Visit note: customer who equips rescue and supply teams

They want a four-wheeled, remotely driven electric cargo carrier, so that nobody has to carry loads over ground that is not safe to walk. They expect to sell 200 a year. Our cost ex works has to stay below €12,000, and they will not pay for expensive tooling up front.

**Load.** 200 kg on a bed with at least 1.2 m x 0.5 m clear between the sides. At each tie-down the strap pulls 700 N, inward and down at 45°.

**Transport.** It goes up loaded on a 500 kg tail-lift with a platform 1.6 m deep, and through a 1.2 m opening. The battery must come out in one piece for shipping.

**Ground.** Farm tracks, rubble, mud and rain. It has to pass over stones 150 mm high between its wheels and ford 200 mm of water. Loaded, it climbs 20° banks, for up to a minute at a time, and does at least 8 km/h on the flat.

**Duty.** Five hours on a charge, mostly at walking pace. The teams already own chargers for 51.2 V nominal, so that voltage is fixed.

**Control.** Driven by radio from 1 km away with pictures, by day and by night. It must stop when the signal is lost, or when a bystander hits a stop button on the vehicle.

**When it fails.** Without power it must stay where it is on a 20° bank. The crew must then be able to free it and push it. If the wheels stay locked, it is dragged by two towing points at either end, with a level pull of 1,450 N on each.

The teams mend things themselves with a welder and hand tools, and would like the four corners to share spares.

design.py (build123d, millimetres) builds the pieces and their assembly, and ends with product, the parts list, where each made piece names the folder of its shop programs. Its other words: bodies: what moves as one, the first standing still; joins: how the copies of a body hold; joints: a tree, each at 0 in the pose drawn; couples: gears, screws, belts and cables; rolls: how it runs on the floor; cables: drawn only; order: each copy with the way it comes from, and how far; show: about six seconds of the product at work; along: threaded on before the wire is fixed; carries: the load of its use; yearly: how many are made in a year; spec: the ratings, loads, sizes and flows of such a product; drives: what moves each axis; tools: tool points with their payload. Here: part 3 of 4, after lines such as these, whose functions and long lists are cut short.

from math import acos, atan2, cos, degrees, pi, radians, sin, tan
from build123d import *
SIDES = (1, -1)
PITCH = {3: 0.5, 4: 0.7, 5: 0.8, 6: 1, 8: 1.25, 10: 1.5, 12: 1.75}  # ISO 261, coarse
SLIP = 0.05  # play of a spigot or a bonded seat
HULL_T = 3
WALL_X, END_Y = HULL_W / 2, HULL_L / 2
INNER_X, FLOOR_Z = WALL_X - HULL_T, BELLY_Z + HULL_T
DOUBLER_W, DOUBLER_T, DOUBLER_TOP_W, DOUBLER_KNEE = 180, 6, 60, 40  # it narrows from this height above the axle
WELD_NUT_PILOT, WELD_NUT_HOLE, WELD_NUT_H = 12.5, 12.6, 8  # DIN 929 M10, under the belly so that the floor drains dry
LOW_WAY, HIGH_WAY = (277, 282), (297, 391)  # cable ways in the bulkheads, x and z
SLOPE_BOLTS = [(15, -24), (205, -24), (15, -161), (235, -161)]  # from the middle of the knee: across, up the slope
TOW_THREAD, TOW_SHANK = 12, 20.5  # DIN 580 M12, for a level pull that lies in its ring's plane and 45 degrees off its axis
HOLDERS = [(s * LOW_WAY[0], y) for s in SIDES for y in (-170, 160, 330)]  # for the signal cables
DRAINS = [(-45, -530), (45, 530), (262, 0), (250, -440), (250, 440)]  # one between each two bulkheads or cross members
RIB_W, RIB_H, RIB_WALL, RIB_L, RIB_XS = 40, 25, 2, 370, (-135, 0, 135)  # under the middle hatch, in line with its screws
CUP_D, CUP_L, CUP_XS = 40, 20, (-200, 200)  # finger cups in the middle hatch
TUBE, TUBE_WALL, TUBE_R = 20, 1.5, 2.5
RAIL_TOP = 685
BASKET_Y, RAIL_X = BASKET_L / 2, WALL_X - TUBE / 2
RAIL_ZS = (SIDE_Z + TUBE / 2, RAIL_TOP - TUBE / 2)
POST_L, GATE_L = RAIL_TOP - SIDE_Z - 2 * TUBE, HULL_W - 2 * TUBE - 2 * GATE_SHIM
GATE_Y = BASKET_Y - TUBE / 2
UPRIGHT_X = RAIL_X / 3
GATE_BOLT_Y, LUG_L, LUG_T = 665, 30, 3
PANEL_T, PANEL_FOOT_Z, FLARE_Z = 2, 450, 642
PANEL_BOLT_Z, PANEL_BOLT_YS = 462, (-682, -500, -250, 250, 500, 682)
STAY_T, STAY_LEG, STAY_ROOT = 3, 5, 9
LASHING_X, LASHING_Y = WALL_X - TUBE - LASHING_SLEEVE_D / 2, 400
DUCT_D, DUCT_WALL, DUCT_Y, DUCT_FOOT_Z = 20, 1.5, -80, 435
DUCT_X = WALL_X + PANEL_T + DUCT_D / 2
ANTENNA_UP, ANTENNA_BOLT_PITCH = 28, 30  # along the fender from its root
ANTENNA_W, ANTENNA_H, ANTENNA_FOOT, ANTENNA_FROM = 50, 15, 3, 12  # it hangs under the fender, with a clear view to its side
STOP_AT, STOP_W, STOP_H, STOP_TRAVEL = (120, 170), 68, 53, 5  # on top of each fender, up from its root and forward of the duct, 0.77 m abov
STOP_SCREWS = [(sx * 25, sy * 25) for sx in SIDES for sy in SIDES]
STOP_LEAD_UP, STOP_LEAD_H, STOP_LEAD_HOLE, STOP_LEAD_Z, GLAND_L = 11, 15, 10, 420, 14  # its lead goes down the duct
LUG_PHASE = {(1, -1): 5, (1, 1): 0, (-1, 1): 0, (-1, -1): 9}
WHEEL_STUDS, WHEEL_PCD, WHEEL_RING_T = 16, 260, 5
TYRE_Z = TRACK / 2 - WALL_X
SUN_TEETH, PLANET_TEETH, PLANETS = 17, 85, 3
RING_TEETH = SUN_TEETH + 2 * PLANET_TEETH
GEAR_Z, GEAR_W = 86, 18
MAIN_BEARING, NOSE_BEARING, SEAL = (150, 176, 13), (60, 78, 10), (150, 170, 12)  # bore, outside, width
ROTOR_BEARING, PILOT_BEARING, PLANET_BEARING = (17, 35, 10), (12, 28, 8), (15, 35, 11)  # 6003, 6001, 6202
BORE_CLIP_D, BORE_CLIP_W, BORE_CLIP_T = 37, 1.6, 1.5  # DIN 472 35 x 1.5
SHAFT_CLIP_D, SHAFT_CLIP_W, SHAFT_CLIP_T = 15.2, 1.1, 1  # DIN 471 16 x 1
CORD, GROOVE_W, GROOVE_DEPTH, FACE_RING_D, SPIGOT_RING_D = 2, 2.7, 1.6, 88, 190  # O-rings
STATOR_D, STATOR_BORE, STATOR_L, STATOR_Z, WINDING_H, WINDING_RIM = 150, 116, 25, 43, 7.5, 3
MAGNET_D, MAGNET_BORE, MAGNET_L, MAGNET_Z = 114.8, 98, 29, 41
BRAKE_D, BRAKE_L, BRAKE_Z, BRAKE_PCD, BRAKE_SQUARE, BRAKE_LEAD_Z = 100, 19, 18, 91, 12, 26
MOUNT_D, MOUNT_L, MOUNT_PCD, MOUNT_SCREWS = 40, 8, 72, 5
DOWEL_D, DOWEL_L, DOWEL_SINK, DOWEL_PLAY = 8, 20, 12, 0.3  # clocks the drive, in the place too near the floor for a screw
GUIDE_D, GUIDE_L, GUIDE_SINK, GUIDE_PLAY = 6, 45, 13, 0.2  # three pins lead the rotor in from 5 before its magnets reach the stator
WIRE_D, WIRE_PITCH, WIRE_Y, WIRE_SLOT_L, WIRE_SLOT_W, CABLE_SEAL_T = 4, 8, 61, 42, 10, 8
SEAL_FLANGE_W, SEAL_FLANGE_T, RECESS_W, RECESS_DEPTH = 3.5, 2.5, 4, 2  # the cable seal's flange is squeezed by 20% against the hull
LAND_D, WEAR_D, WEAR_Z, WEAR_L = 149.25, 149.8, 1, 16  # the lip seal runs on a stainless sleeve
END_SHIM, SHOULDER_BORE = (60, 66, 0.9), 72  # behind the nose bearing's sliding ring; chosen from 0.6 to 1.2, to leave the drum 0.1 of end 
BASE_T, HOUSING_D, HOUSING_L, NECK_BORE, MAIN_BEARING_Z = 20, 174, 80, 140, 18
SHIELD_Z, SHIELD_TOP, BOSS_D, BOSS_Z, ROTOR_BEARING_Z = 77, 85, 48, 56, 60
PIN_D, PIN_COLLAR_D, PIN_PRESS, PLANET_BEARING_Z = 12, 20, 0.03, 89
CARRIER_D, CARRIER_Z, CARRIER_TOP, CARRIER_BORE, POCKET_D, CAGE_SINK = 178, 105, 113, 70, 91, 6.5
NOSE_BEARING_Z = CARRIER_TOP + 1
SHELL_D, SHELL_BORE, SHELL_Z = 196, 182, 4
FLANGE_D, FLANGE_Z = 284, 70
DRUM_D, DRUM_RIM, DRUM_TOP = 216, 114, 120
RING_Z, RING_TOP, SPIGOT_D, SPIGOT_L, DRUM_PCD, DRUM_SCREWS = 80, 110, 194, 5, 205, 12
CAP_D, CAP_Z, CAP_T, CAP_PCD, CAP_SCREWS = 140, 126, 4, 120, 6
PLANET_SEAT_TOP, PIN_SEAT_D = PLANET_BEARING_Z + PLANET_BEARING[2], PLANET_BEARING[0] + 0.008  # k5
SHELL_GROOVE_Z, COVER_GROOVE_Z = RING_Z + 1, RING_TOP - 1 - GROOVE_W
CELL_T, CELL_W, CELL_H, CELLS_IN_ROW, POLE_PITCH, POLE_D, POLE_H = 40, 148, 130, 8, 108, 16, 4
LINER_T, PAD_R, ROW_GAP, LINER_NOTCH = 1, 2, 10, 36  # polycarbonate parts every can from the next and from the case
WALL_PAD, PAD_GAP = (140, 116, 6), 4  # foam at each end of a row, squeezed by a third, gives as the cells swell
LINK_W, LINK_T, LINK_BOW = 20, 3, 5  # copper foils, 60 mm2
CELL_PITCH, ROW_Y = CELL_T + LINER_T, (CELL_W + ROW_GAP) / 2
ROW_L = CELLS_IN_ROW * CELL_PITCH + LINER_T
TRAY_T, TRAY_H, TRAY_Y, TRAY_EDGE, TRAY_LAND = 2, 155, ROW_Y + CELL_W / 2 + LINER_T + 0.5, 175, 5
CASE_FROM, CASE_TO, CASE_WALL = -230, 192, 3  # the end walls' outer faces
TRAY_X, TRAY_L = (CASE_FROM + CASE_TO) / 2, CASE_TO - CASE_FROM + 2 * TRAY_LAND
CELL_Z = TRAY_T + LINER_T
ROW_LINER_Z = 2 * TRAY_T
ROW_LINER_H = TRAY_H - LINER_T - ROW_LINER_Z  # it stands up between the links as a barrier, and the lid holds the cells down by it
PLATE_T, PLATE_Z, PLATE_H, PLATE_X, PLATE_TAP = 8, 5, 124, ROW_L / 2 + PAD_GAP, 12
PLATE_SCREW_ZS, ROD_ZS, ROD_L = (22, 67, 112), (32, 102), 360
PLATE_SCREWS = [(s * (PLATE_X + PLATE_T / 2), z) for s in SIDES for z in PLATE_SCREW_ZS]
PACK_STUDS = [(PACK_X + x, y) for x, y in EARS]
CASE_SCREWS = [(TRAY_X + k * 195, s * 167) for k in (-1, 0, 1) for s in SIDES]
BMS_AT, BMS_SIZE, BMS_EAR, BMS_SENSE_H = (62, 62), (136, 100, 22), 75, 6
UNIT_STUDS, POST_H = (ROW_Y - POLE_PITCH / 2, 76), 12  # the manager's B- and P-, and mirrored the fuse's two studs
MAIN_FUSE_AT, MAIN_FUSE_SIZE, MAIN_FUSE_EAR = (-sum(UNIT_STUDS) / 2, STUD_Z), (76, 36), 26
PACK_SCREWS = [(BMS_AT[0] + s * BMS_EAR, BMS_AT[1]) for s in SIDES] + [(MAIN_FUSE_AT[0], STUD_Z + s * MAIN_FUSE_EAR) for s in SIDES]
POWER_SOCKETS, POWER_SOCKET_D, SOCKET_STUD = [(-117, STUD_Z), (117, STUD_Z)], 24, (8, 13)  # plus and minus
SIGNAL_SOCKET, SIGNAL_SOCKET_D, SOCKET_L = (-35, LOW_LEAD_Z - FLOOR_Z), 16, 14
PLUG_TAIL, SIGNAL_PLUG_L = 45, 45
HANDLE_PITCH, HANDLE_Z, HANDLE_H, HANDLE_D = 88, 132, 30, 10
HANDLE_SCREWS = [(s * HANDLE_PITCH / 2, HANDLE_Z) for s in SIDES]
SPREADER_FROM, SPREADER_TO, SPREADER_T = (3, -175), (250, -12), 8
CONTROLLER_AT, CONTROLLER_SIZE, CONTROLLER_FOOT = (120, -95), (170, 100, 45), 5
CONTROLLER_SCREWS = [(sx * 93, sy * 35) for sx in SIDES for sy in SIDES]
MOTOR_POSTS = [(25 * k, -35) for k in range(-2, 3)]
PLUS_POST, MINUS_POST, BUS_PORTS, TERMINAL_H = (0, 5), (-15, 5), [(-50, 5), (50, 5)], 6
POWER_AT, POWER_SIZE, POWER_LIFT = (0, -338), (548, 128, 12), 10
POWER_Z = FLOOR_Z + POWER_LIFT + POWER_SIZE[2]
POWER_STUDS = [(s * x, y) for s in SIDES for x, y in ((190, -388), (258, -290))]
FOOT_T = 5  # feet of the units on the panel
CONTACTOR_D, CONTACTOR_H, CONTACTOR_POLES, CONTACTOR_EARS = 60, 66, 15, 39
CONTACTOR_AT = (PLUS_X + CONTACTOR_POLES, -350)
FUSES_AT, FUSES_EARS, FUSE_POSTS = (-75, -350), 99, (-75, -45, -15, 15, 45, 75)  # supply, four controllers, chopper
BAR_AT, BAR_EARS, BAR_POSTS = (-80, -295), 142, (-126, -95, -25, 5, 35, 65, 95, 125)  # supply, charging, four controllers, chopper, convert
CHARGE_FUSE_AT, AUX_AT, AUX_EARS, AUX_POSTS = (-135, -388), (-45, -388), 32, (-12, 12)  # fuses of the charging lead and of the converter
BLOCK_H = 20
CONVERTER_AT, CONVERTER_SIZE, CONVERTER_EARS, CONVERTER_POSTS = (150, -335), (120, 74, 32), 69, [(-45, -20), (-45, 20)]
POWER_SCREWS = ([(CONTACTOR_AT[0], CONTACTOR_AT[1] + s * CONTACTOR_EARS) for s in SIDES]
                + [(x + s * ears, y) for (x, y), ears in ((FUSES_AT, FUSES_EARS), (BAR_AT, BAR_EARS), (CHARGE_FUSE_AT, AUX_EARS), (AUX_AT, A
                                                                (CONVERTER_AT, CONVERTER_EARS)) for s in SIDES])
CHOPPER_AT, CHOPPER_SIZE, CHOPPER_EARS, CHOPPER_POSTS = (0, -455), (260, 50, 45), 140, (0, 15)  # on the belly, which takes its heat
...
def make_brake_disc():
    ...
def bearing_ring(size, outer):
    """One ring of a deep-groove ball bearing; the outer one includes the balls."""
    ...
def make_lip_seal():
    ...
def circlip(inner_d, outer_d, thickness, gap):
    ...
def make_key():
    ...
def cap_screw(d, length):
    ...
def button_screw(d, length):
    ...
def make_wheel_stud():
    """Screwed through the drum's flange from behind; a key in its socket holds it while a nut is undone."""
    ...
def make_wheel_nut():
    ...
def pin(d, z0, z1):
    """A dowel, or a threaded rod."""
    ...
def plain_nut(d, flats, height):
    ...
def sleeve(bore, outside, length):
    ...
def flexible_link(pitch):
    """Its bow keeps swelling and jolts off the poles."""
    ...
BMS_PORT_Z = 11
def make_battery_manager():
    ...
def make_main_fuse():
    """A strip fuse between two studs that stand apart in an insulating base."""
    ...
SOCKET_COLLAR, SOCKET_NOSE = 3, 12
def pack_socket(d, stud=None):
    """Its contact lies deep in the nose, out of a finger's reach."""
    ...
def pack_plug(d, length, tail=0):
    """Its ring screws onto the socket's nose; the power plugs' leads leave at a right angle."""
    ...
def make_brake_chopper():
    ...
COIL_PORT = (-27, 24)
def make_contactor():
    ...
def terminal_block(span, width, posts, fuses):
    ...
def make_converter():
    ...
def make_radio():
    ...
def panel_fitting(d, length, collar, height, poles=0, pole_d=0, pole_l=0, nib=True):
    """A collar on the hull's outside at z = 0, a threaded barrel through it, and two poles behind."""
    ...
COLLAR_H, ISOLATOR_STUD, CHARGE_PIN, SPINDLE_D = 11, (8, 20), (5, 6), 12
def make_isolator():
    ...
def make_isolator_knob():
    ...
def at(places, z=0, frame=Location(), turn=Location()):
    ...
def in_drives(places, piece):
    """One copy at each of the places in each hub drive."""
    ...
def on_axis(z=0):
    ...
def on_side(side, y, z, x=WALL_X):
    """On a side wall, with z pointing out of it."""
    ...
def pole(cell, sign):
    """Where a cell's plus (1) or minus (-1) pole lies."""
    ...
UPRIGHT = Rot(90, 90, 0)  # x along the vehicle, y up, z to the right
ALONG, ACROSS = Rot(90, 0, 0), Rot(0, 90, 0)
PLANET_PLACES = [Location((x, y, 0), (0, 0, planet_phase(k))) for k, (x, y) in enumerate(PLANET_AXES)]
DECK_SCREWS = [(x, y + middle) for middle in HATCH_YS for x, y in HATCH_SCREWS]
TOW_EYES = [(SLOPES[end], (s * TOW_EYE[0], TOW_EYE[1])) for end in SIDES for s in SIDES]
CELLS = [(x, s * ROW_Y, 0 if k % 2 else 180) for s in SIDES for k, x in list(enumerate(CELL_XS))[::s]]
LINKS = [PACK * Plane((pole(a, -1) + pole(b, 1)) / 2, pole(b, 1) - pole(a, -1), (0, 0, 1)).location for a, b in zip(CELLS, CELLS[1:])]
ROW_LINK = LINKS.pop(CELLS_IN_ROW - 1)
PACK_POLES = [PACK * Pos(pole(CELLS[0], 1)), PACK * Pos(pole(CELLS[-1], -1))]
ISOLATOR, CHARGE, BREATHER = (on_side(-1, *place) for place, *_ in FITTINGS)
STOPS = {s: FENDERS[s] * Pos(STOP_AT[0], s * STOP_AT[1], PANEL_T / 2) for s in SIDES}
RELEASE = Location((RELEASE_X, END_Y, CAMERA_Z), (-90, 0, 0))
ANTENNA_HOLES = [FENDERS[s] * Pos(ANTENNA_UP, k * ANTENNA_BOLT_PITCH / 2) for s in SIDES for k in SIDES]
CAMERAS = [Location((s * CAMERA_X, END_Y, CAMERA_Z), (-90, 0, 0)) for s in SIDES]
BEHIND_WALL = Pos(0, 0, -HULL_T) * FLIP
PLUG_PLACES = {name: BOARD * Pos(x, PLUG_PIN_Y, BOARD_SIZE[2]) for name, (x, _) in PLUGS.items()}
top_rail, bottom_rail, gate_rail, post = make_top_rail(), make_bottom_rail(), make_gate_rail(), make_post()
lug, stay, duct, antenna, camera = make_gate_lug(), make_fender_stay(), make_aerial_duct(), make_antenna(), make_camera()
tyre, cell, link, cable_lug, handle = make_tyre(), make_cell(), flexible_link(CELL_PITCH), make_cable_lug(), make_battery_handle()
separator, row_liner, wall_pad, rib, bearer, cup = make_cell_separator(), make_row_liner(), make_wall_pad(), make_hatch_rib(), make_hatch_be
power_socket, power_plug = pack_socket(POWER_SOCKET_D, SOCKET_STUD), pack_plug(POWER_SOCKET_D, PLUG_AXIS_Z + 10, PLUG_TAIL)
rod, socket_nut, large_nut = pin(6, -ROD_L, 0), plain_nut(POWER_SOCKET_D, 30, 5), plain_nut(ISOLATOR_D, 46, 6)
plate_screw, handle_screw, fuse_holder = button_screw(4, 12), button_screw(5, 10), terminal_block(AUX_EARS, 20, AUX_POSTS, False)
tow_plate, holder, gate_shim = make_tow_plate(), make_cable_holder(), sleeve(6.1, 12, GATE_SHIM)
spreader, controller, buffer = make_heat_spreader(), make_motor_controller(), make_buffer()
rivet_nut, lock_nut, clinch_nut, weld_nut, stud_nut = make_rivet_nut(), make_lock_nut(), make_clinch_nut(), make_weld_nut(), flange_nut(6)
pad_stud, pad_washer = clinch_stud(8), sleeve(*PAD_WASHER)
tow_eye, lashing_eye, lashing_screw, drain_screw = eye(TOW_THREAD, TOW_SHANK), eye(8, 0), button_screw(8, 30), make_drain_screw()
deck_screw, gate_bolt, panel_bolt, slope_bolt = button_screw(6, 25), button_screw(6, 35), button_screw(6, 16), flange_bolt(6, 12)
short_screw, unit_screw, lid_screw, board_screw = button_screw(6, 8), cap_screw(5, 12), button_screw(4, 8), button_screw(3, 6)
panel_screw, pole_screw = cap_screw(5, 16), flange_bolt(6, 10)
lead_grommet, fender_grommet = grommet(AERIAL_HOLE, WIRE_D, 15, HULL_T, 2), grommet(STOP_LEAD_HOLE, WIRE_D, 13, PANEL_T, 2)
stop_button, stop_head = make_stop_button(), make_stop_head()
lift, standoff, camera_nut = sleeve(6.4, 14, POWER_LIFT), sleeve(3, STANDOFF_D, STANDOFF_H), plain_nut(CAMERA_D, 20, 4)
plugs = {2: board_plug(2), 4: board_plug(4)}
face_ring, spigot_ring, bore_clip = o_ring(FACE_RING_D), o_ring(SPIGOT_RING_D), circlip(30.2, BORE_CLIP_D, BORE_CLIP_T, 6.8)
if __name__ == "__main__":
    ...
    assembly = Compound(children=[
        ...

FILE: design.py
        *[Location((s * UPRIGHT_X, end * GATE_Y, sum(RAIL_ZS) / 2), (0, 0, -90 * end)) * post for end in SIDES for s in SIDES],  # Post
        *[Pos(0, end * GATE_Y, z) * ACROSS * gate_rail for end in SIDES for z in RAIL_ZS],  # Gate rail
        *[Plane((s * (GATE_L - LUG_T) / 2 - end * LUG_T / 2, end * GATE_BOLT_Y, z), (0, end, 0), (end, 0, 0)).location * lug for end in SIDES for z in RAIL_ZS for s in SIDES],  # Gate lug
        *[on_side(s, end * GATE_BOLT_Y, z, GATE_L / 2) * gate_shim for end in SIDES for z in RAIL_ZS for s in SIDES],  # Gate shim
        *[Plane((s * (WALL_X + PANEL_T / 2), end * (BASKET_Y - STAY_T / 2) + s * STAY_T / 2, FLARE_Z), (s, 0, 0), (0, -s, 0)).location * stay for s in SIDES for end in SIDES],  # Fender stay
        *[Location((s * DUCT_X, DUCT_Y, DUCT_FOOT_Z), (0, 0, 90 - 90 * s)) * duct for s in SIDES],  # Aerial duct
        *[Pos(s * LASHING_X, end * LASHING_Y, RAIL_TOP - TUBE) * FLIP * lashing_eye for s in SIDES for end in SIDES],  # Lashing eye
        *[Pos(s * LASHING_X, end * LASHING_Y, RAIL_TOP) * lashing_screw for s in SIDES for end in SIDES],  # Lashing screw
        *[on_side(s, y, PANEL_BOLT_Z, WALL_X + PANEL_T) * panel_bolt for s in SIDES for y in PANEL_BOLT_YS],  # Panel bolt
        *[on_side(s, y, PANEL_BOLT_Z, INNER_X) * FLIP * lock_nut for s in SIDES for y in PANEL_BOLT_YS],  # Lock nut
        *[on_side(s, end * GATE_BOLT_Y, RAIL_ZS[0], WALL_X + PANEL_T) * gate_bolt for s in SIDES for end in SIDES],  # Gate bolt
        *[on_side(s, end * GATE_BOLT_Y, RAIL_ZS[1], GATE_L / 2 - LUG_T) * FLIP * gate_bolt for s in SIDES for end in SIDES],  # Gate bolt
        *[on_side(s, end * GATE_BOLT_Y, RAIL_ZS[0], GATE_L / 2 - LUG_T) * FLIP * lock_nut for s in SIDES for end in SIDES],  # Lock nut
        *[on_side(s, end * GATE_BOLT_Y, RAIL_ZS[1]) * lock_nut for s in SIDES for end in SIDES],  # Lock nut
        *[FENDERS[s] * Pos(ANTENNA_UP, 0, -PANEL_T / 2) * FLIP * antenna for s in SIDES],  # Antenna
        *[p * Pos(0, 0, -PANEL_T / 2 - ANTENNA_FOOT) * FLIP * panel_bolt for p in ANTENNA_HOLES],  # Antenna screw
        *[p * Pos(0, 0, PANEL_T / 2) * lock_nut for p in ANTENNA_HOLES],  # Antenna nut
        *[stop * stop_button for stop in STOPS.values()],  # Stop button
        *[stop * Pos(0, 0, STOP_H) * stop_head for stop in STOPS.values()],  # Stop head
        *[p * lid_screw for stop in STOPS.values() for p in at(STOP_SCREWS, -PANEL_T, stop, FLIP)],  # Stop screw
        *[FENDERS[s] * Pos(STOP_LEAD_UP, 0, -PANEL_T / 2) * fender_grommet for s in SIDES],  # Fender grommet

        *in_drives(on_axis(), make_motor_housing()),  # Motor housing
        *in_drives(on_axis(CORD / 2 - (CORD - GROOVE_DEPTH) / 2), face_ring),  # Hull O-ring
        *in_drives([Pos(0, WIRE_Y, (RECESS_DEPTH - SEAL_FLANGE_T) / 2)], make_cable_seal()),  # Cable seal
        *in_drives(on_axis(WEAR_Z), sleeve(LAND_D - SLIP, WEAR_D, WEAR_L)),  # Wear sleeve
        *in_drives(at(MOUNT_HOLES, -HULL_T - DOUBLER_T, turn=FLIP), cap_screw(10, 25)),  # Mount screw
        *in_drives(at([DOWEL_AT], DOWEL_SINK - DOWEL_L), pin(DOWEL_D, 0, DOWEL_L)),  # Mount dowel
        *in_drives(at(GUIDES, HOUSING_L - GUIDE_SINK), pin(GUIDE_D, 0, GUIDE_L)),  # Guide pin
        *in_drives(on_axis(BRAKE_Z), make_brake_body()),  # Brake
        *in_drives(on_axis(BRAKE_Z), make_brake_disc()),  # Brake disc
        *in_drives(at(BRAKE_HOLES, BRAKE_Z + BRAKE_L), button_screw(4, 25)),  # Brake screw
        *in_drives(on_axis(STATOR_Z), make_stator()),  # Stator
        *in_drives(on_axis(STATOR_Z), make_windings()),  # Windings
        *in_drives(on_axis(STATOR_Z), make_hall_board()),  # Hall board
        *in_drives(on_axis(MAGNET_Z), make_magnet_ring()),  # Magnet ring
        *in_drives(on_axis(), make_rotor_hub()),  # Rotor hub
        *in_drives(on_axis(), make_rotor_spacer()),  # Rotor spacer
        *in_drives(on_axis(), make_rotor_shaft()),  # Rotor shaft
        *in_drives([KEY_AT.location], make_key()),  # Key
        *in_drives(on_axis(MAGNET_Z - SHAFT_CLIP_T), circlip(SHAFT_CLIP_D, 20.4, SHAFT_CLIP_T, 3.3)),  # Shaft circlip
        *in_drives(on_axis(), make_end_shield()),  # End shield
        *in_drives(on_axis(ROTOR_BEARING_Z), bearing_ring(ROTOR_BEARING, False)),  # Rotor bearing inner
        *in_drives(on_axis(ROTOR_BEARING_Z), bearing_ring(ROTOR_BEARING, True)),  # Rotor bearing outer
        *in_drives(on_axis(ROTOR_BEARING_Z - BORE_CLIP_T), bore_clip),  # Shield circlip
        *in_drives(at(PLANET_AXES), make_planet_pin()),  # Planet pin
        *in_drives(PLANET_PLACES, make_planet()),  # Planet
        *in_drives(at(PLANET_AXES, PLANET_BEARING_Z), bearing_ring(PLANET_BEARING, False)),  # Planet bearing inner
        *in_drives(at(PLANET_AXES, PLANET_BEARING_Z), bearing_ring(PLANET_BEARING, True)),  # Planet bearing outer
        *in_drives(at(PLANET_AXES, PLANET_SEAT_TOP), bore_clip),  # Planet circlip
        *in_drives(on_axis(), make_carrier()),  # Carrier
        *in_drives(on_axis(CARRIER_Z), bearing_ring(PILOT_BEARING, False)),  # Pilot bearing inner
        *in_drives(on_axis(CARRIER_Z), bearing_ring(PILOT_BEARING, True)),  # Pilot bearing outer
        *in_drives(at(CAGE_HOLES, CARRIER_TOP - CAGE_SINK), cap_screw(6, 40)),  # Cage screw
        *in_drives(on_axis(MAIN_BEARING_Z), bearing_ring(MAIN_BEARING, False)),  # Main bearing inner
        *in_drives(on_axis(MAIN_BEARING_Z), bearing_ring(MAIN_BEARING, True)),  # Main bearing outer
        *in_drives(on_axis(NOSE_BEARING_Z), bearing_ring(NOSE_BEARING, False)),  # Nose bearing inner
        *in_drives(on_axis(NOSE_BEARING_Z), bearing_ring(NOSE_BEARING, True)),  # Nose bearing outer
        *in_drives(on_axis(SHELL_Z), make_lip_seal()),  # Lip seal
        *in_drives(on_axis(), make_hub_shell()),  # Hub shell
        *in_drives(on_axis(), make_ring_gear()),  # Ring gear
        *in_drives(on_axis(), make_hub_cover()),  # Hub cover
        *in_drives(on_axis(SHELL_GROOVE_Z + GROOVE_W / 2) + on_axis(COVER_GROOVE_Z + GROOVE_W / 2), spigot_ring),  # Drum O-ring
        *in_drives(at(DRUM_HOLES, DRUM_RIM), button_screw(5, 45)),  # Drum screw
        *in_drives(on_axis(CAP_Z - GROOVE_DEPTH / 2), face_ring),  # Cap O-ring
        *in_drives(on_axis(CARRIER_TOP), sleeve(END_SHIM[0] + 4 * SLIP, *END_SHIM[1:])),  # End shim
        *in_drives(on_axis(), make_hub_cap()),  # Hub cap
        *in_drives(at(CAP_HOLES, CAP_Z + CAP_T), button_screw(5, 10)),  # Cap screw
        *in_drives(on_axis(RING_Z), make_wheel_ring()),  # Wheel ring
        *in_drives(on_axis(TYRE_Z), make_rim()),  # Rim
        *in_drives([Pos(0, 0, TYRE_Z) * VALVE_AT], make_valve()),  # Valve
        *[drive * Location((0, 0, TYRE_Z), (0, 0, LUG_PHASE[sx, sy])) * Rot(90 - 90 * sx * sy, 0, 0) * tyre for drive, (sx, sy) in zip(DRIVES, CORNERS.values())],  # Tyre
        *in_drives(at(WHEEL_HOLES, FLANGE_Z, turn=FLIP), make_wheel_stud()),  # Wheel stud
        *in_drives(at(WHEEL_HOLES, RING_Z + WHEEL_RING_T), make_wheel_nut()),  # Wheel nut

        *[SLOPES[sy] * (Pos(0, 0, HULL_T) if sx * sy > 0 else Location((0, 0, HULL_T + SPREADER_T), (0, 180, 0))) * spreader for sx, sy in CORNERS.values()],  # Heat spreader
        *[SLOPES[sy] * Pos(sx * sy * x, y) * FLIP * slope_bolt for sx, sy in CORNERS.values() for x, y in SLOPE_BOLTS],  # Slope bolt
        *[place * controller for place in CONTROLLERS],  # Motor controller
        *[p * unit_screw for place in CONTROLLERS for p in at(CONTROLLER_SCREWS, CONTROLLER_FOOT, place)],  # Unit screw

        PACK * make_battery_tray(),  # Battery tray-1
        PLUG_FACE * Pos(0, 0, -CASE_WALL) * make_plug_wall(),  # Plug wall-1
        BACK_FACE * Pos(0, 0, -CASE_WALL) * make_back_wall(),  # Back wall-1
        *[p * clinch_nut for p in at(CASE_SCREWS, TRAY_H - TRAY_T, PACK, FLIP)],  # Case nut
        *[face * Pos(0, HANDLE_Z) * handle for face in (PLUG_FACE, BACK_FACE)],  # Battery handle
        *[p * handle_screw for face in (PLUG_FACE, BACK_FACE) for p in at(HANDLE_SCREWS, -CASE_WALL, face, FLIP)],  # Handle screw
        *[p * power_socket for p in at(POWER_SOCKETS, 0, PLUG_FACE)],  # Power socket
        *[p * socket_nut for p in at(POWER_SOCKETS, -CASE_WALL, PLUG_FACE, FLIP)],  # Socket nut
        *[p * power_plug for p in at(POWER_SOCKETS, 0, PLUG_FACE)],  # Power plug
        PLUG_FACE * Pos(*SIGNAL_SOCKET) * pack_socket(SIGNAL_SOCKET_D),  # Signal socket-1
        PLUG_FACE * Pos(*SIGNAL_SOCKET, -CASE_WALL) * FLIP * camera_nut,  # Signal nut-1
        PLUG_FACE * Pos(*SIGNAL_SOCKET) * pack_plug(SIGNAL_SOCKET_D, SIGNAL_PLUG_L),  # Signal plug-1
        PACK * Pos(0, 0, TRAY_T) * make_tray_liner(),  # Tray liner-1
        *[PACK * Location((x, y, CELL_Z), (0, 0, turn)) * cell for x, y, turn in CELLS],  # Cell
        *[PACK * Pos(s * (k * CELL_PITCH - (ROW_L - LINER_T) / 2) - LINER_T / 2, s * ROW_Y, CELL_Z + CELL_H / 2) * UPRIGHT * separator for s in SIDES for k in range(CELLS_IN_ROW + 1)],  # Cell separator
        *[PACK * Pos(0, s * ROW_Y + (k * (CELL_W + LINER_T) + LINER_T) / 2, ROW_LINER_Z + ROW_LINER_H / 2) * ALONG * row_liner for s in SIDES for k in SIDES],  # Row liner
        *[PACK * Pos(end * (PLATE_X - PAD_GAP / 2) - WALL_PAD[2] / 2, s * ROW_Y, PLATE_Z + PLATE_H / 2) * UPRIGHT * wall_pad for end in (-1, 1) for s in SIDES],  # Wall pad
        UNIT_FACE * Pos(0, 0, -PLATE_T) * make_unit_plate(),  # Unit plate-1
        UNIT_FACE * Pos(0, 0, -2 * (PLATE_X + PLATE_T)) * make_end_plate(),  # End plate-1
        *[UNIT_FACE * Pos(0, z, -1) * rod for z in ROD_ZS],  # Tie rod
        *[UNIT_FACE * Pos(0, z, -2 * (PLATE_X + PLATE_T)) * FLIP * stud_nut for z in ROD_ZS],  # Rod nut
        *[PACK * Location((x, s * (TRAY_Y + TRAY_T), z), (-90 * s, 0, 0)) * plate_screw for s in SIDES for x, z in PLATE_SCREWS],  # Plate screw
        UNIT_FACE * Pos(*BMS_AT) * make_battery_manager(),  # Battery manager-1
        UNIT_FACE * Pos(*MAIN_FUSE_AT) * make_main_fuse(),  # Main fuse-1
        *[p * unit_screw for p in at(PACK_SCREWS, FOOT_T, UNIT_FACE)],  # Pack screw
        *[place * link for place in LINKS],  # Cell link
        ROW_LINK * flexible_link(2 * ROW_Y - POLE_PITCH),  # Row link-1
        *[place * cable_lug for place in PACK_POLES],  # Cable lug
        *[PACK * Pos(pole(place, sign)) * Pos(0, 0, LINK_T) * pole_screw for place in CELLS for sign in SIDES],  # Pole screw
        PACK * Pos(TRAY_X, 0, TRAY_H - LINER_T) * make_pole_cover(),  # Pole cover-1
        PACK * Pos(0, 0, TRAY_H) * make_battery_lid(),  # Battery lid-1
        *[p * lid_screw for p in at(CASE_SCREWS, TRAY_H + TRAY_T, PACK)],  # Case screw
        *[p * stud_nut for p in at(PACK_STUDS, FLOOR_Z + TRAY_T) + at(CHOPPER_STUDS, FLOOR_Z + FOOT_T) + at(POWER_STUDS, POWER_Z)],  # Stud nut

        *[p * lift for p in at(POWER_STUDS, FLOOR_Z)],  # Panel spacer
        Pos(*POWER_AT, FLOOR_Z + POWER_LIFT) * make_power_panel(),  # Power panel-1
        Pos(*CONTACTOR_AT, POWER_Z) * make_contactor(),  # Contactor-1
        Pos(*FUSES_AT, POWER_Z) * terminal_block(FUSES_EARS, 46, FUSE_POSTS, True),  # Fuse block-1
        Pos(*BAR_AT, POWER_Z) * terminal_block(BAR_EARS, 24, BAR_POSTS, False),  # Minus bar-1
        Pos(*CHARGE_FUSE_AT, POWER_Z) * fuse_holder,  # Charge fuse-1
        Pos(*AUX_AT, POWER_Z) * fuse_holder,  # Converter fuse-1
        Pos(*CONVERTER_AT, POWER_Z) * make_converter(),  # Converter-1
        *[p * panel_screw for p in at(POWER_SCREWS, POWER_Z + FOOT_T)],  # Power screw
        Pos(*CHOPPER_AT, FLOOR_Z) * make_brake_chopper(),  # Brake chopper-1

        *[p * buffer for p in at(BUFFER_STUDS, FLOOR_Z)],  # Rubber mount
        BOX * make_electronics_tray(),  # Electronics tray-1
        *[p * standoff for p in at(STANDOFFS, 0, BOX)],  # Standoff

        *[p * clinch_nut for p in at(LID_SCREWS, BOX_H - BOX_T, BOX, FLIP)],  # Clinch nut
        BOARD * make_control_board(),  # Control board-1
        *[PLUG_PLACES[name] * plugs[2] for name, (_, poles) in PLUGS.items() if poles == 2],  # Two-pole plug
        *[PLUG_PLACES[name] * plugs[4] for name, (_, poles) in PLUGS.items() if poles == 4],  # Four-pole plug
        *[p * board_screw for p in at(BOARD_HOLES, BOARD_SIZE[2], BOARD)],  # Board screw
        BOX * Pos(*RADIO_AT, BOX_T) * make_radio(),  # Radio-1
        *[p * lid_screw for p in at(RADIO_HOLES, 0, BOX, FLIP) + at(LID_SCREWS, BOX_H + BOX_T, BOX)],  # Box screw
        *[p * pad_washer for p in at(BUFFERS, BOX_T, BOX)],  # Mount pad washer
        *[p * short_screw for p in at(BUFFERS, BOX_T + PAD_WASHER[2], BOX)],  # Mount pad screw
        BOX * Pos(0, 0, BOX_H) * make_electronics_lid(),  # Electronics lid-1

        ISOLATOR * make_isolator(),  # Isolator-1
        ISOLATOR * make_isolator_knob(),  # Isolator knob-1
        ISOLATOR * BEHIND_WALL * large_nut,  # Isolator nut-1
        CHARGE * panel_fitting(CHARGE_D, CHARGE_L, 42, 16, CHARGE_POLES, *CHARGE_PIN),  # Charge socket-1
        CHARGE * BEHIND_WALL * plain_nut(CHARGE_D, 36, 5),  # Charge nut-1
        BREATHER * panel_fitting(BREATHER_D, 10, 17, 8, nib=False),  # Breather-1
        BREATHER * BEHIND_WALL * plain_nut(BREATHER_D, 17, 4),  # Breather nut-1
        CAMERAS[0] * camera,  # Day camera-1
        CAMERAS[1] * camera,  # Thermal camera-1
        *[place * BEHIND_WALL * camera_nut for place in CAMERAS],  # Camera nut
        RELEASE * panel_fitting(CAMERA_D, RELEASE_L, 22, 14, nib=False),  # Release socket-1
        RELEASE * BEHIND_WALL * camera_nut,  # Release nut-1
    ])


# ---------------------------------------------------------------- Pieces

GREEN, BLACK = "#1f3324 paint", "black paint"
STEEL, ALUMINIUM, SHEET_ALUMINIUM = "mild steel S235", "aluminium 6061-T6", "aluminium 5052-H32"
STRONG_STEEL, GEAR_STEEL, CAST_ALUMINIUM = "structural steel S355", "case-hardening steel 16MnCr5", "aluminium A356"
MOTOR = "frameless torque motor 150 x 25, bore 98, 9 N m, 25 N m peak, 48 V 27 A 1100 rpm, Hall sensors and thermistor"
BRAKE = "thin spring-applied brake 18 N m, 24 V 25 W, 100 x 19, square hub 12"
STOP_BUTTON = "emergency stop station IP67, 68 x 68 x 53, 40 mm head, twist release, 2 NC, 10 A, with gland"
ISOLATOR_SWITCH = "battery isolator switch 60 V 250 A, panel mount with gasket"


def made(material, finish, *names):
    return {name: {"folder": name.lower().replace(" ", "_"), "material": material, "finish": finish} for name in names}


def bought(name, material, finish, grams, *threads, **more):
    return {"bought": name, "material": material, "finish": finish, "grams": grams, **({"threads": list(threads)} if threads else {}), **more}


def thread(male, d, z0, z1, place=(0, 0), pitch=None):
    return {"male": male, "d": d, "pitch": pitch or PITCH.get(d, 1.5), "from": [*place, z0], "to": [*place, z1]}


def two_rings(name, inner, outer=None):
    return {f"{name} bearing inner": inner, f"{name} bearing outer": outer or inner}


def thin_bearing(size, rating, grams):
    return bought("thin section bearing {} x {} x {}, radial, {} kN".format(*size, rating), "bearing steel", "ground steel", grams)


PIECES = {
    **made(STEEL, GREEN, "Tub", "Right side plate", "Left side plate", "Tow plate", "Bulkhead", "Cross member", "Deck frame",
           "Bottom rail", "Post", "Gate rail", "Gate lug", "Gate sleeve", "Lashing sleeve", "Aerial duct"),
    "Top rail": {"folder": "bottom_rail", "material": STEEL, "finish": GREEN},
    **made(STRONG_STEEL, GREEN, "Doubler", "Right side panel", "Left side panel", "Fender stay"),
    **made(SHEET_ALUMINIUM, GREEN, "Middle hatch", "End hatch"),
    **made(ALUMINIUM, GREEN, "Hatch rib"),
    **made(SHEET_ALUMINIUM, "aluminium", "Heat spreader", "Electronics tray", "Electronics lid",
           "Battery tray", "Plug wall", "Back wall", "Battery lid", "Unit plate", "End plate"),
    **made(STEEL, BLACK, "Wheel ring"),
    **made(CAST_ALUMINIUM, "aluminium", "Motor housing"),
    **made(CAST_ALUMINIUM, BLACK, "Hub shell", "Hub cover"),
    **made(ALUMINIUM, "aluminium", "End shield", "Carrier"),
    **made("aluminium 7075-T6", "aluminium", "Rotor hub"),
    **made(ALUMINIUM, BLACK, "Hub cap"),
    **made(GEAR_STEEL, "steel", "Rotor shaft", "Planet"),
    **made("alloy steel 42CrMo4", "blackened steel", "Ring gear"),
    **made("alloy steel 42CrMo4", "steel", "Planet pin"),
    **made("free-cutting steel 11SMnPb30", "steel", "Rotor spacer"),
    **made("rubber EPDM", "black rubber", "Cable seal", "Hatch bearer"),
    **made("foam", "black foam", "Hatch gasket", "Wall pad"),
    **made("PC", "black plastic", "Tray liner", "Cell separator", "Row liner", "Pole cover"),
    **made("phenolic laminate", "brown plastic", "Power panel"),
    **made("FR4", "green", "Control board"),

    "Tyre": bought("tubeless chevron tyre 6.5/80-13, 4 ply, 580 x 170", "rubber NR", "black rubber", 6200),
    "Rim": bought("steel drop-centre rim 5.5J x 13, without disc", STEEL, BLACK, 4400),
    "Valve": bought("snap-in tyre valve TR413", "rubber", "black rubber", 9),
    "Stator": bought(MOTOR, "laminated silicon steel", "steel", 877),
    "Windings": bought(MOTOR, "copper, potted", "copper", 710),
    "Hall board": bought(MOTOR, "glass-epoxy board", "green", 2),
    "Magnet ring": bought(MOTOR, "steel ring with neodymium magnets", "nickel", 603),
    "Brake": bought(BRAKE, "steel", "zinc steel", 700),
    "Brake disc": bought(BRAKE, "steel hub with linings", "black linings", 80),
    # The small bearings are sealed on both sides, which keeps the gears' semi-fluid grease from motor and brake
    **two_rings("Rotor", {"bought": "BEARING 6003"}),
    **two_rings("Pilot", {"bought": "BEARING 6001"}),
    **two_rings("Planet", {"bought": "BEARING 6202"}),
    **two_rings("Main", thin_bearing(MAIN_BEARING, 23, 194), thin_bearing(MAIN_BEARING, 23, 270)),
    **two_rings("Nose", thin_bearing(NOSE_BEARING, 11.4, 43), thin_bearing(NOSE_BEARING, 11.4, 60)),
    "Lip seal": bought("rotary shaft seal 150 x 170 x 12, type AS, nbr", "rubber", "black rubber", 130),
    "Wear sleeve": bought("wear sleeve for a 149.25 shaft, 0.28 wall, 16 wide, plunge-ground", "hard-rolled stainless steel", "ground steel", 17),
    "End shim": bought("bearing shim ring 60 x 66, 0.6 to 1.2", "spring steel", "steel", 4.1),
    "Gate shim": bought("shim ring 6 x 12 x 1, steel, DIN 988", "steel", "zinc steel", 0.7),
    "Hull O-ring": {"bought": "ORING 88x2"},
    "Cap O-ring": {"bought": "ORING 88x2"},
    "Drum O-ring": {"bought": "ORING 190x2"},
    "Shield circlip": bought("retaining clip for a 35 mm bore, 1.5 thick, to DIN 472", "spring steel", "blackened spring steel", 3.3, flexible=True),
    "Planet circlip": bought("retaining clip for a 35 mm bore, 1.5 thick, to DIN 472", "spring steel", "blackened spring steel", 3.3, flexible=True),
    "Shaft circlip": bought("retaining clip for a 16 mm shaft, 1 thick, to DIN 471", "spring steel", "blackened spring steel", 0.7, flexible=True),
    "Key": bought("parallel key DIN6885 A 5 x 5 x 12, steel C45", "steel C45", "bright steel", 2.1),
    "Mount dowel": {"bought": "ISO2338 8x20"},
    "Guide pin": {"bought": "ISO2338 6x45"},

    # Screws in tapped metal are set with medium threadlocker, which also seals the tow eyes' threads; the wheel studs with a strong one
    "Mount screw": {"bought": "ISO4762 M10x25"},
    "Cage screw": {"bought": "ISO4762 M6x40"},
    "Drum screw": {"bought": "ISO7380 M5x45", "finish": "blackened steel"},
    "Cap screw": {"bought": "ISO7380 M5x10", "finish": "blackened steel"},
    "Brake screw": {"bought": "ISO7380 M4x25"},
    "Deck screw": {"bought": "ISO7380 M6x25"},
    "Panel bolt": {"bought": "ISO7380 M6x16"},
    "Gate bolt": {"bought": "ISO7380 M6x35"},
    "Lashing screw": {"bought": "ISO7380 M8x30"},
    "Antenna screw": {"bought": "ISO7380 M6x16", "finish": "zinc steel"},
    "Handle screw": {"bought": "ISO7380 M5x10"},
    "Plate screw": {"bought": "ISO7380 M4x12"},
    "Tie rod": {"bought": f"ROD M6x{ROD_L}"},
    "Mount pad screw": {"bought": "ISO7380 M6x8"},
    "Mount pad washer": {"bought": "ISO7089 M6"},
    "Power screw": {"bought": "ISO4762 M5x16"},
    **dict.fromkeys(("Unit screw", "Pack screw"), {"bought": "ISO4762 M5x12"}),
    **dict.fromkeys(("Box screw", "Case screw", "Stop screw"), {"bought": "ISO7380 M4x8"}),
    "Board screw": {"bought": "ISO7380 M3x6"},
    **dict.fromkeys(("Lock nut", "Antenna nut"), {"bought": "ISO7040 M6"}),
    **dict.fromkeys(("Clinch nut", "Case nut"), {"bought": "CLINCH M4"}),
    "Standoff": {"bought": "STANDOFF M3x10"},
    "Wheel stud": bought("flanged button head screw M10 x 25, class 10.9, zinc plated", "steel, class 10.9", "zinc steel", 22, thread(True, 10, 0, -25)),
    "Pole screw": bought("serrated hex flange bolt M6 x 10, class 8.8, zinc plated", "steel, class 8.8", "zinc steel", 7.1, thread(True, 6, -1, -10)),
    "Drain screw": bought("screw plug M10 x 1 with hexagon socket and seal, zinc plated", "steel", "zinc steel", 7, thread(True, 10, 0, -8, pitch=1)),
    "Slope bolt": bought("hex flange sealing screw M6 x 12, zinc plated", "steel, class 8.8", "zinc steel", 7.5, thread(True, 6, -2, -12)),
    "Wheel nut": bought("closed wheel nut M10 with serrated flange, class 10, zinc plated", "steel, class 10", "zinc steel", 16, thread(False, 10, 0, 13)),
    **dict.fromkeys(("Stud nut", "Rod nut"), bought("serrated flange nut M6, class 8, zinc plated, DIN 6923", "steel, class 8", "zinc steel", 3.4, thread(False, 6, 0, 6))),
    "Weld nut": bought("hexagon weld nut M10 x 1, DIN 929", STEEL, GREEN, 10, thread(False, 10, -1, WELD_NUT_H, pitch=1)),
    "Rivet nut": bought("closed-end blind rivet nut M6, 4 mm spacer head, sheet 0.5-3, steel", "zinc steel", "zinc steel", 8, thread(False, 6, -7.5, -19.5)),
    "Finger cup": bought("closed finger cup for a 40 mm hole, with gasket", "PA6-GF30", "black plastic", 14, thread(True, CUP_D, -CUP_L + 1, -1)),
    "Battery handle": bought("bow handle, 88 between M5 holes, 30 high", "aluminium", "black paint", 24,
                             *[thread(False, 5, 0, 10, (x, 0)) for x, _ in HANDLE_SCREWS]),
    "Cable holder": bought("stand-off cable saddle for an M6 stud, with its tie", "pa6", "black plastic", 6, thread(False, 6, 0, 9)),
    "Mount pad stud": {"bought": "STUD M6x8"},
    "Short stud": {"bought": "STUD M6x10"},
    "Stud": {"bought": "STUD M6x20"},
    "Long stud": {"bought": "STUD M6x35"},
    "Tow eye": bought("eye bolt DIN580 M12, 340 kg, steel C15E, zinc-plated", "forged steel C15E", "zinc steel", 163, thread(True, TOW_THREAD, -TOW_SHANK, 0)),
    "Lashing eye": bought("eye nut DIN582 M8, 140 kg, steel C15E, zinc-plated", "forged steel C15E", "zinc steel", 42, thread(False, 8, 0, 8)),
    "Panel spacer": bought("spacer sleeve 6.4 x 14 x 10", "zinc steel", "zinc steel", 9.5),
    "Grommet": bought("rubber grommet for a 40 mm hole, 40 x 32, 2 mm panel", "rubber", "black rubber", 6.9, flexible=True),
    "Aerial grommet": bought("rubber sealing grommet for a 12 mm hole, grips a cable of 3, 3 mm panel", "rubber", "black rubber", 1, flexible=True),
    "Lead grommet": bought("rubber sealing grommet for a 12 mm hole, grips a cable of 4, 3 mm panel", "rubber", "black rubber", 1, flexible=True),
    "Fender grommet": bought("rubber sealing grommet for a 10 mm hole, grips a cable of 4, 2 mm panel", "rubber", "black rubber", 0.7, flexible=True),
    "Rubber mount": bought("rubber buffer mount 20 x 20 M6, two tapped holes", "rubber on steel plates", "black rubber", 17,
                           thread(False, 6, 0, BUFFER_TAP), thread(False, 6, BUFFER_H, BUFFER_H - BUFFER_TAP)),

    "Cell": bought("prismatic LiFePO4 cell 3.2 V 60 Ah, 180 A, 300 A for 30 s, 148 x 40 x 130, M6 poles", "aluminium can in film", "blue plastic", 1500,
                   *[thread(False, 6, CELL_H + POLE_H, CELL_H + POLE_H - 10, (0, s * POLE_PITCH / 2)) for s in SIDES]),
    "Cell link": bought(f"flexible cell link of copper foils 20 x 3, {CELL_PITCH} between M6 holes, 250 A", "copper", "tin", 32),
    "Row link": bought("flexible cell link of copper foils 20 x 3, 50 between M6 holes, 250 A", "copper", "tin", 37),
    "Cable lug": bought("copper cable lug 35 mm2, M6", "copper", "tin", 18),
    "Main fuse": bought("bolt-down fuse 58 V 250 A in an insulated two-stud holder", "PA6-GF30 V0 and copper", "red plastic", 120),
    "Battery manager": bought("battery management and protection unit 16S LiFePO4 250 A, common port, with shunt, thermistors and CAN", "aluminium", "dark grey paint", 620),
    "Power socket": bought("touch-proof single-pole battery socket 250 A, keyed plus or minus", "PA6-GF30 V0 and copper", "orange plastic", 40,
                           thread(True, POWER_SOCKET_D, 1 - SOCKET_L, -1), thread(True, POWER_SOCKET_D - 4, SOCKET_COLLAR, SOCKET_COLLAR + SOCKET_NOSE)),
    "Socket nut": bought("panel nut M24 x 1.5", "PA6-GF30", "black plastic", 3, thread(False, POWER_SOCKET_D, 0, 5)),
    "Power plug": bought("touch-proof single-pole battery plug 250 A, right-angled, for 35 mm2, with screw ring", "PA6-GF30 V0 and copper", "orange plastic", 55,
                         thread(False, POWER_SOCKET_D - 4, SOCKET_COLLAR, SOCKET_COLLAR + SOCKET_NOSE)),
    "Signal socket": bought("keyed panel socket M12, four poles, for a 16 mm hole", "brass", "nickel", 18,
                            thread(True, SIGNAL_SOCKET_D, 1 - SOCKET_L, -1), thread(True, SIGNAL_SOCKET_D - 4, SOCKET_COLLAR, SOCKET_COLLAR + SOCKET_NOSE, pitch=1)),
    "Signal plug": bought("keyed cable plug M12, four poles", "PA6 V0", "black plastic", 15, thread(False, SIGNAL_SOCKET_D - 4, SOCKET_COLLAR, SOCKET_COLLAR + SOCKET_NOSE, pitch=1)),
    "Brake chopper": bought("brake chopper 57 V with a 1 ohm resistor and thermal cut-out, 300 W, 3 kW for 10 s", "aluminium", "aluminium", 1100),
    "Motor controller": bought("brushless motor controller 48 V, 40 A, 80 A peak, Hall input, brake output, CAN", "aluminium", "aluminium", 1100),
    "Contactor": bought("sealed contactor 60 V 250 A, coil 24 V 4 W, with precharge resistor", "epoxy and copper", "black plastic", 450),
    "Fuse block": bought("fuse block 58 V 250 A with five 70 A fuses", "PA6-GF30 V0 and copper", "red plastic", 310),
    "Minus bar": bought("insulated bus bar 250 A, eight studs", "PA6-GF30 V0 and copper", "black plastic", 310),
    "Charge fuse": bought("bolt-down fuse holder 58 V with a 40 A fuse and an ideal diode", "PA6-GF30 V0 and copper", "red plastic", 60),
    "Converter fuse": bought("bolt-down fuse holder 58 V with a 10 A fuse", "PA6-GF30 V0 and copper", "red plastic", 45),
    "Converter": bought("DC-DC converter 48 V to 24 V 240 W", "aluminium", "aluminium", 480),
    "Radio": bought("two-antenna data and video radio 12 V 12 W, serial port, two camera ports", "aluminium", "dark grey paint", 260,
                    *[thread(False, 4, 0, 9, place) for place in RADIO_SCREWS]),
    "Antenna": bought("low-profile antenna 2.4 GHz, 50 x 50 x 15, sealed, two ears for M6", "ASA", "#1f3324 plastic", 45),
    "Two-pole plug": bought("keyed terminal plug with board header, 5.08 pitch, 2 poles, 12 A", "PA6 V0", "green plastic", 5),
    "Four-pole plug": bought("keyed terminal plug with board header, 5.08 pitch, 4 poles, 12 A", "PA6 V0", "green plastic", 9),
    "Isolator": bought(ISOLATOR_SWITCH, "PA6-GF30 V0", "black plastic", 190, thread(True, ISOLATOR_D, -20, -1)),
    "Isolator knob": bought(ISOLATOR_SWITCH, "PA6-GF30 V0", "red plastic", 20),
    **dict.fromkeys(("Isolator nut", "Cup nut"), bought("panel nut M40 x 1.5", "PA6-GF30", "black plastic", 8, thread(False, ISOLATOR_D, 0, 6))),
    "Stop button": bought(STOP_BUTTON, "PC", "yellow plastic", 170, *[thread(False, 4, 0, 8, place) for place in STOP_SCREWS]),
    "Stop head": bought(STOP_BUTTON, "pa6", "red plastic", 14),
    "Charge socket": bought("keyed charging socket 60 V 30 A, two poles, with gasket and cap", "PA6 V0", "black plastic", 45, thread(True, CHARGE_D, -15, -1)),
    "Charge nut": bought("panel nut M30 x 1.5", "PA6-GF30", "black plastic", 5, thread(False, CHARGE_D, 0, 5)),
    "Breather": bought("membrane vent M12 x 1.5", "pa6", "black plastic", 3, thread(True, BREATHER_D, -10, -1, pitch=BREATHER_PITCH)),
    "Breather nut": bought("panel nut M12 x 1.5", "pa6", "black plastic", 1, thread(False, BREATHER_D, 0, 4, pitch=BREATHER_PITCH)),
    "Day camera": bought("sealed barrel camera M16, 12 V 1.5 W", "aluminium", "black paint", 35, thread(True, CAMERA_D, -25, -1)),
    "Thermal camera": bought("sealed thermal barrel camera M16, 12 V 1.5 W", "aluminium", "black paint", 35, thread(True, CAMERA_D, -25, -1)),
    "Release socket": bought("keyed panel socket M16, 24 V 10 A, two poles, with 7.5 A fuse, gasket and cap", "brass", "black paint", 25, thread(True, CAMERA_D, -15, -1)),
    **dict.fromkeys(("Camera nut", "Release nut", "Signal nut"), bought("panel nut M16 x 1.5", "brass", "nickel", 4, thread(False, CAMERA_D, 0, 4))),
}


# ---------------------------------------------------------------- Bodies, joints and joins

def names(piece, first, last=None):
    return [f"{piece}-{n}" for n in range(first, (last or first) + 1)]


PER_DRIVE = {"Mount screw": MOUNT_SCREWS, "Guide pin": len(GUIDES), "Brake screw": len(BRAKE_HOLES), "Cage screw": len(CAGE_HOLES), "Drum O-ring": 2, "Drum screw": DRUM_SCREWS,
             "Cap screw": CAP_SCREWS, "Wheel stud": WHEEL_STUDS, "Wheel nut": WHEEL_STUDS, "Slope bolt": len(SLOPE_BOLTS), "Unit screw": len(CONTROLLER_SCREWS),
             **dict.fromkeys(("Planet pin", "Planet", "Planet bearing inner", "Planet bearing outer", "Planet circlip"), PLANETS)}


def of(k, *pieces):
    """The copies of these pieces at corner k."""
    return [name for piece in pieces for count in [PER_DRIVE.get(piece, 1)] for name in names(piece, k * count + 1, (k + 1) * count)]


def joined(how, first, *others):
    return [[first, other, how] for other in others]


AXLE = [-1, 0, 0]  # a positive turn drives forward
BODIES, JOINTS, COUPLES, JOINS = {"hull": ["Tub-1"]}, [], [], []
for k, (corner, drive) in enumerate(zip(CORNERS, DRIVES)):
    wheel, rotor = f"{corner} wheel", f"{corner} rotor"
    BODIES[wheel] = of(k, "Tyre", "Rim", "Valve", "Wheel ring", "Wheel stud", "Wheel nut", "Hub shell", "Ring gear", "Hub cover", "Hub cap", "Drum screw",
                       "Cap screw", "Drum O-ring", "Cap O-ring", "Lip seal", "Main bearing outer", "Nose bearing outer")
    BODIES[rotor] = of(k, "Rotor shaft", "Rotor hub", "Rotor spacer", "Key", "Shaft circlip", "Magnet ring", "Brake disc", "Rotor bearing inner", "Pilot bearing inner")
    JOINTS += [{"name": body, "type": "hinge", "on": "hull", "moves": body, "at": list((drive * Pos(0, 0, z)).position), "axis": AXLE}
               for body, z in ((wheel, TYRE_Z), (rotor, ROTOR_BEARING_Z))]
    for n, (x, y) in enumerate(PLANET_AXES):
        planet = f"{corner} planet {n + 1}"
        gear, outer, clip, inner, pin = (of(k, piece)[n] for piece in ("Planet", "Planet bearing outer", "Planet circlip", "Planet bearing inner", "Planet pin"))
        BODIES[planet] = [gear, outer, clip]
        JOINTS.append({"name": planet, "type": "hinge", "on": "hull", "moves": planet, "at": list((drive * Pos(x, y, GEAR_Z + GEAR_W / 2)).position), "axis": AXLE})
        COUPLES.append({"follows": planet, "drive": wheel, "ratio": RING_TEETH / PLANET_TEETH, "between": [gear, *of(k, "Ring gear")]})
        JOINS += [[outer, gear, "press"], [inner, pin, "press"], [pin, *of(k, "End shield"), "press"]]
    COUPLES.append({"follows": rotor, "drive": f"{corner} planet 1", "ratio": -PLANET_TEETH / SUN_TEETH, "between": of(k, "Rotor shaft", "Planet")[:2]})
    JOINS += [[*of(k, a, b), how] for a, b, how in (
        ("Stator", "Motor housing", "glue"), ("Magnet ring", "Rotor hub", "glue"), ("Wheel ring", "Rim", "weld"), ("Tyre", "Rim", "press"), ("Valve", "Rim", "snap"),
        ("Rotor bearing inner", "Rotor shaft", "press"), ("Rotor bearing outer", "End shield", "press"), ("Pilot bearing outer", "Carrier", "press"),
        ("Main bearing outer", "Hub shell", "press"), ("Nose bearing outer", "Hub cover", "press"),
        ("Main bearing inner", "Motor housing", "glue"),
        ("Rotor hub", "Rotor shaft", "press"), ("Mount dowel", "Motor housing", "press"),
        ("Wear sleeve", "Motor housing", "press"), ("Lip seal", "Hub shell", "press"), ("Cable seal", "Motor housing", "press"))]
    JOINS += joined("press", *of(k, "Motor housing", "Guide pin"))

BODIES.update({"isolator knob": ["Isolator knob-1"], "right stop head": ["Stop head-1"], "left stop head": ["Stop head-2"]})
JOINTS += [{"name": "isolator", "type": "hinge", "on": "hull", "moves": "isolator knob", "at": list(ISOLATOR.position), "axis": AXLE, "range": [0, 90]},
           *[{"name": f"{side} stop", "type": "slide", "on": "hull", "moves": f"{side} stop head", "at": list(stop.position), "axis": list(-stop.z_axis.direction), "range": [0, STOP_TRAVEL]}
             for side, stop in zip(("right", "left"), STOPS.values())]]

# The welds are MIG fillets, tight all round the hull's skin and the tow plates; the gate sleeves are welded and dressed flush; the aluminium is TIG-welded
SIDE_PLATES = {1: "Right side plate-1", -1: "Left side plate-1"}
SIDE_PANELS = {1: "Right side panel-1", -1: "Left side panel-1"}
STUDS = (names("Stud", 1, len(PACK_STUDS + CHOPPER_STUDS)) + names("Long stud", 1, len(POWER_STUDS)) + names("Short stud", 1, len(HOLDERS))
         + names("Mount pad stud", 1, len(BUFFERS)))
BOARD_PLUGS = names("Two-pole plug", 1, 4) + names("Four-pole plug", 1, 4)
JOINS += joined("weld", "Tub-1", *SIDE_PLATES.values(), "Deck frame-1", *names("Bulkhead", 1, 2), *names("Cross member", 1, 2), *names("Weld nut", 1, len(DRAINS)))
for n, (slope, (x, _)) in enumerate(TOW_EYES):
    JOINS += joined("weld", f"Tow plate-{n + 1}", "Tub-1", SIDE_PLATES[1 if (slope * Pos(x, 0)).position.X > 0 else -1])
JOINS += joined("press", "Tub-1", *STUDS)
JOINS += joined("weld", "Deck frame-1", *SIDE_PLATES.values(), *names("Bulkhead", 1, 2), *names("Cross member", 3, 4))
for k, (sx, sy) in enumerate(CORNERS.values()):
    JOINS += joined("weld", *of(k, "Doubler"), SIDE_PLATES[sx], *[f"Cross member-{n + (sy < 0)}" for n in (1, 3)])
for n, side in enumerate(SIDES):
    posts, gate_posts = names("Post", 5 * n + 1, 5 * n + 5), names("Post", 2 * n + 11, 2 * n + 12)
    JOINS += joined("weld", SIDE_PLATES[side], *names("Bulkhead", 1, 2))
    JOINS += joined("weld", SIDE_PANELS[side], *of(n, "Bottom rail", "Aerial duct"), *posts, *names("Fender stay", 2 * n + 1, 2 * n + 2))
    JOINS += joined("weld", *of(n, "Bottom rail"), *posts) + joined("weld", *of(n, "Top rail"), *posts, *names("Fender stay", 2 * n + 1, 2 * n + 2))
    JOINS += joined("weld", *of(n, "Bottom rail"), *names("Gate sleeve", 4 * n + 1, 4 * n + 2))
    JOINS += joined("weld", *of(n, "Top rail"), *names("Gate sleeve", 4 * n + 3, 4 * n + 4), *names("Lashing sleeve", 2 * n + 1, 2 * n + 2))
    for rail in (2 * n + 1, 2 * n + 2):
        JOINS += joined("weld", f"Gate rail-{rail}", *gate_posts, *names("Gate lug", 2 * rail - 1, 2 * rail))
JOINS += joined("crimp", "Deck frame-1", *names("Rivet nut", 1, len(DECK_SCREWS)))
JOINS += joined("press", "Electronics tray-1", *names("Standoff", 1, len(STANDOFFS)), *names("Clinch nut", 1, len(LID_SCREWS)))
JOINS += joined("weld", "Middle hatch-1", *names("Hatch rib", 1, len(RIB_XS))) + joined("weld", "Battery tray-1", "Plug wall-1", "Back wall-1")
JOINS += joined("press", "Battery tray-1", *names("Case nut", 1, len(CASE_SCREWS)))

# Liners, separators, pads and bearers are self-adhesive
ROWS = [(names("Cell", n * CELLS_IN_ROW + 1, (n + 1) * CELLS_IN_ROW), names("Cell separator", n * (CELLS_IN_ROW + 1) + 1, (n + 1) * (CELLS_IN_ROW + 1)),
         names("Row liner", 2 * n + 1, 2 * n + 2)) for n in range(len(SIDES))]
for cells, separators, liners in ROWS:
    for n, copy in enumerate(cells):
        JOINS += joined("glue", copy, *separators[n:n + 2], *liners)
JOINS += joined("glue", "Unit plate-1", *names("Wall pad", 1, 2)) + joined("glue", "End plate-1", *names("Wall pad", 3, 4))
JOINS += [["Battery tray-1", "Tray liner-1", "glue"], ["Battery lid-1", "Pole cover-1", "glue"], *[[f"Cross member-{n + 2}", f"Hatch bearer-{n}", "glue"] for n in (1, 2)]]
JOINS += joined("solder", "Control board-1", *BOARD_PLUGS)


# ---------------------------------------------------------------- Cables

UP, DOWN = Vector(0, 0, 1), Vector(0, 0, -1)
RIGHT, FORWARD = Vector(1, 0, 0), Vector(0, 1, 0)
RED, DARK, GREY, ORANGE = "red rubber", "black rubber", "grey rubber", "orange rubber"
MAIN_D, FEED_D, SIGNAL_D, BEND = 11, 5.5, 5, 3.3  # 35 mm2 and 6 mm2 for 150 C, screened cores; bend radius in diameters
FEED_ZS, FEED_LANES, FEED_TURNS = (370, 385, 397, 390), (HIGH_WAY[0] + 6, HIGH_WAY[0] - 6), (330, 318)  # by corner; plus and minus
FEED_POSTS = (4, 3, 2, 1)  # each corner's stud on the fuse block and on the minus bar
SIGNAL_LANES, SIGNAL_TURN, SIGNAL_STEP, SIGNAL_Z = ("coil", "battery", "rear bus", "left stop"), 430, 7, LOW_WAY[1]
BUS_RISER, BUS_Z, SUPPLY_TURN, AUX_Z, ARCH_Z, CAMERA_RISE = (-281, 490), 385, 460, 337, 380, 520
CHARGE_LANES, CHARGE_TURNS, CHOPPER_Z, PACK_LEAD_X = (-LOW_WAY[0] - 4, -LOW_WAY[0] + 4), (-412, -255), 350, -160
RIGHT_STOP_X, RELEASE_LANE, RELEASE_RAMP, COAX_UP = LOW_WAY[0] + 6, LOW_WAY[0] + 11, (470, 410), 14  # both clear of the battery's ears and of the feeds


def lead(d, finish, *corners):
    """A cable along straight runs through these corners, each of them rounded."""
    corners = [Vector(*c) for c in corners]
    ways = [(b - a).normalized() for a, b in zip(corners, corners[1:])]
    through = [(corners[0], ways[0])]
    for corner, before, after in zip(corners[1:], ways, ways[1:]):
        reach = BEND * d * tan(radians(before.get_angle(after)) / 2)
        through += [(corner - before * reach, before), (corner + after * reach, after)]
    through.append((corners[-1], ways[-1]))
    return {"d": d, "finish": finish, "through": [["hull", list(point), list(way)] for point, way in through]}


def point(frame, *place):
    return (frame * Pos(*place)).position


def level(place, z):
    return Vector(place.X, place.Y, z)


def arch(d, finish, start, z, end):
    """From one upright stud over to another."""
    return lead(d, finish, start, level(start, z), level(end, z), end)


def to_controller(k, post, z):
    """The last two corners of a lead that arrives at the height z."""
    end = point(CONTROLLERS[k], *post, CONTROLLER_SIZE[2] + TERMINAL_H)
    normal = CONTROLLERS[k].z_axis.direction
    return end + normal * ((z - end.Z) / normal.Z), end


def to_plug(name, x, y):
    """The last three corners of a lead that comes along x and turns in at y."""
    end = Vector(point(PLUG_PLACES[name], 0, 0).X, point(BOARD, 0, BOARD_SIZE[1] / 2 + PLUG_OUT).Y, SIGNAL_Z)
    return (x, y, SIGNAL_Z), (end.X, y, SIGNAL_Z), end


def lane(name):
    n = SIGNAL_LANES.index(name)
    return to_plug(name, COIL.X - n * SIGNAL_STEP, SIGNAL_TURN + n * SIGNAL_STEP)


def bus_riser(k, end):
    x, y = BUS_RISER[0], end * BUS_RISER[1]
    turn, port = to_controller(k, BUS_PORTS[end < 0], BUS_Z)
    return port, turn, (turn.X, y, BUS_Z), (x, y, BUS_Z), (x, y, SIGNAL_Z)


def radio_port(x, end):
    return level(point(BOX, RADIO_AT[0] + x, RADIO_AT[1] + end * (RADIO_SIZE[1] / 2 + PORT_L)), SIGNAL_Z)


def brake_tap(k, side):
    """Where the release line meets a brake's plug from the left or right, and its corner below."""
    x, y = MOTOR_POSTS[0]
    return [point(CONTROLLERS[k], x, y - down, CONTROLLER_SIZE[2] + TERMINAL_H / 2) + RIGHT * side * WIRE_D for down in (5, 21)]


SWITCH_IN, SWITCH_OUT = (point(ISOLATOR, s * ISOLATOR_POLES, 0, -ISOLATOR_L - ISOLATOR_STUD[1]) for s in (-1, 1))
CHARGE_PINS = [point(CHARGE, s * CHARGE_POLES, 0, -CHARGE_L - CHARGE_PIN[1]) for s in SIDES]
CONTACT_IN, CONTACT_OUT = (Vector(CONTACTOR_AT[0] + s * CONTACTOR_POLES, CONTACTOR_AT[1], POWER_Z + CONTACTOR_H + POST_H) for s in (-1, 1))
FUSE_STUDS, BAR_STUDS, AUX_STUDS, (CHARGE_OUT, CHARGE_IN) = (
    [Vector(x + post, y, POWER_Z + BLOCK_H + POST_H) for post in posts]
    for (x, y), posts in ((FUSES_AT, FUSE_POSTS), (BAR_AT, BAR_POSTS), (AUX_AT, AUX_POSTS), (CHARGE_FUSE_AT, AUX_POSTS)))
CHOPPER_ENDS = [Vector(CHOPPER_AT[0] + x, CHOPPER_AT[1], FLOOR_Z + CHOPPER_SIZE[2] + POST_H) for x in CHOPPER_POSTS]
CONVERTER_PLUS, CONVERTER_MINUS = (point(Pos(*CONVERTER_AT, POWER_Z), *post, CONVERTER_SIZE[2] + TERMINAL_H) for post in CONVERTER_POSTS)
CONVERTER_OUT = Vector(CONVERTER_AT[0] + CONVERTER_SIZE[0] / 2 + PORT_L, CONVERTER_PLUS.Y, SIGNAL_Z)
COIL = Vector(CONTACTOR_AT[0] + COIL_PORT[0], CONTACTOR_AT[1] + COIL_PORT[1], SIGNAL_Z)
BMS_PORT = point(UNIT_FACE, BMS_AT[0] - BMS_SIZE[0] / 2 - PORT_L, SIGNAL_SOCKET[1], BMS_PORT_Z)
SENSE_PORT = point(UNIT_FACE, 0, BMS_AT[1] + BMS_SIZE[1] / 2 + BMS_SENSE_H, BMS_PORT_Z)
SENSE_END = ROW_LINK.position - RIGHT * LINK_W / 2 + UP * (LINK_T / 2 + LINK_BOW)
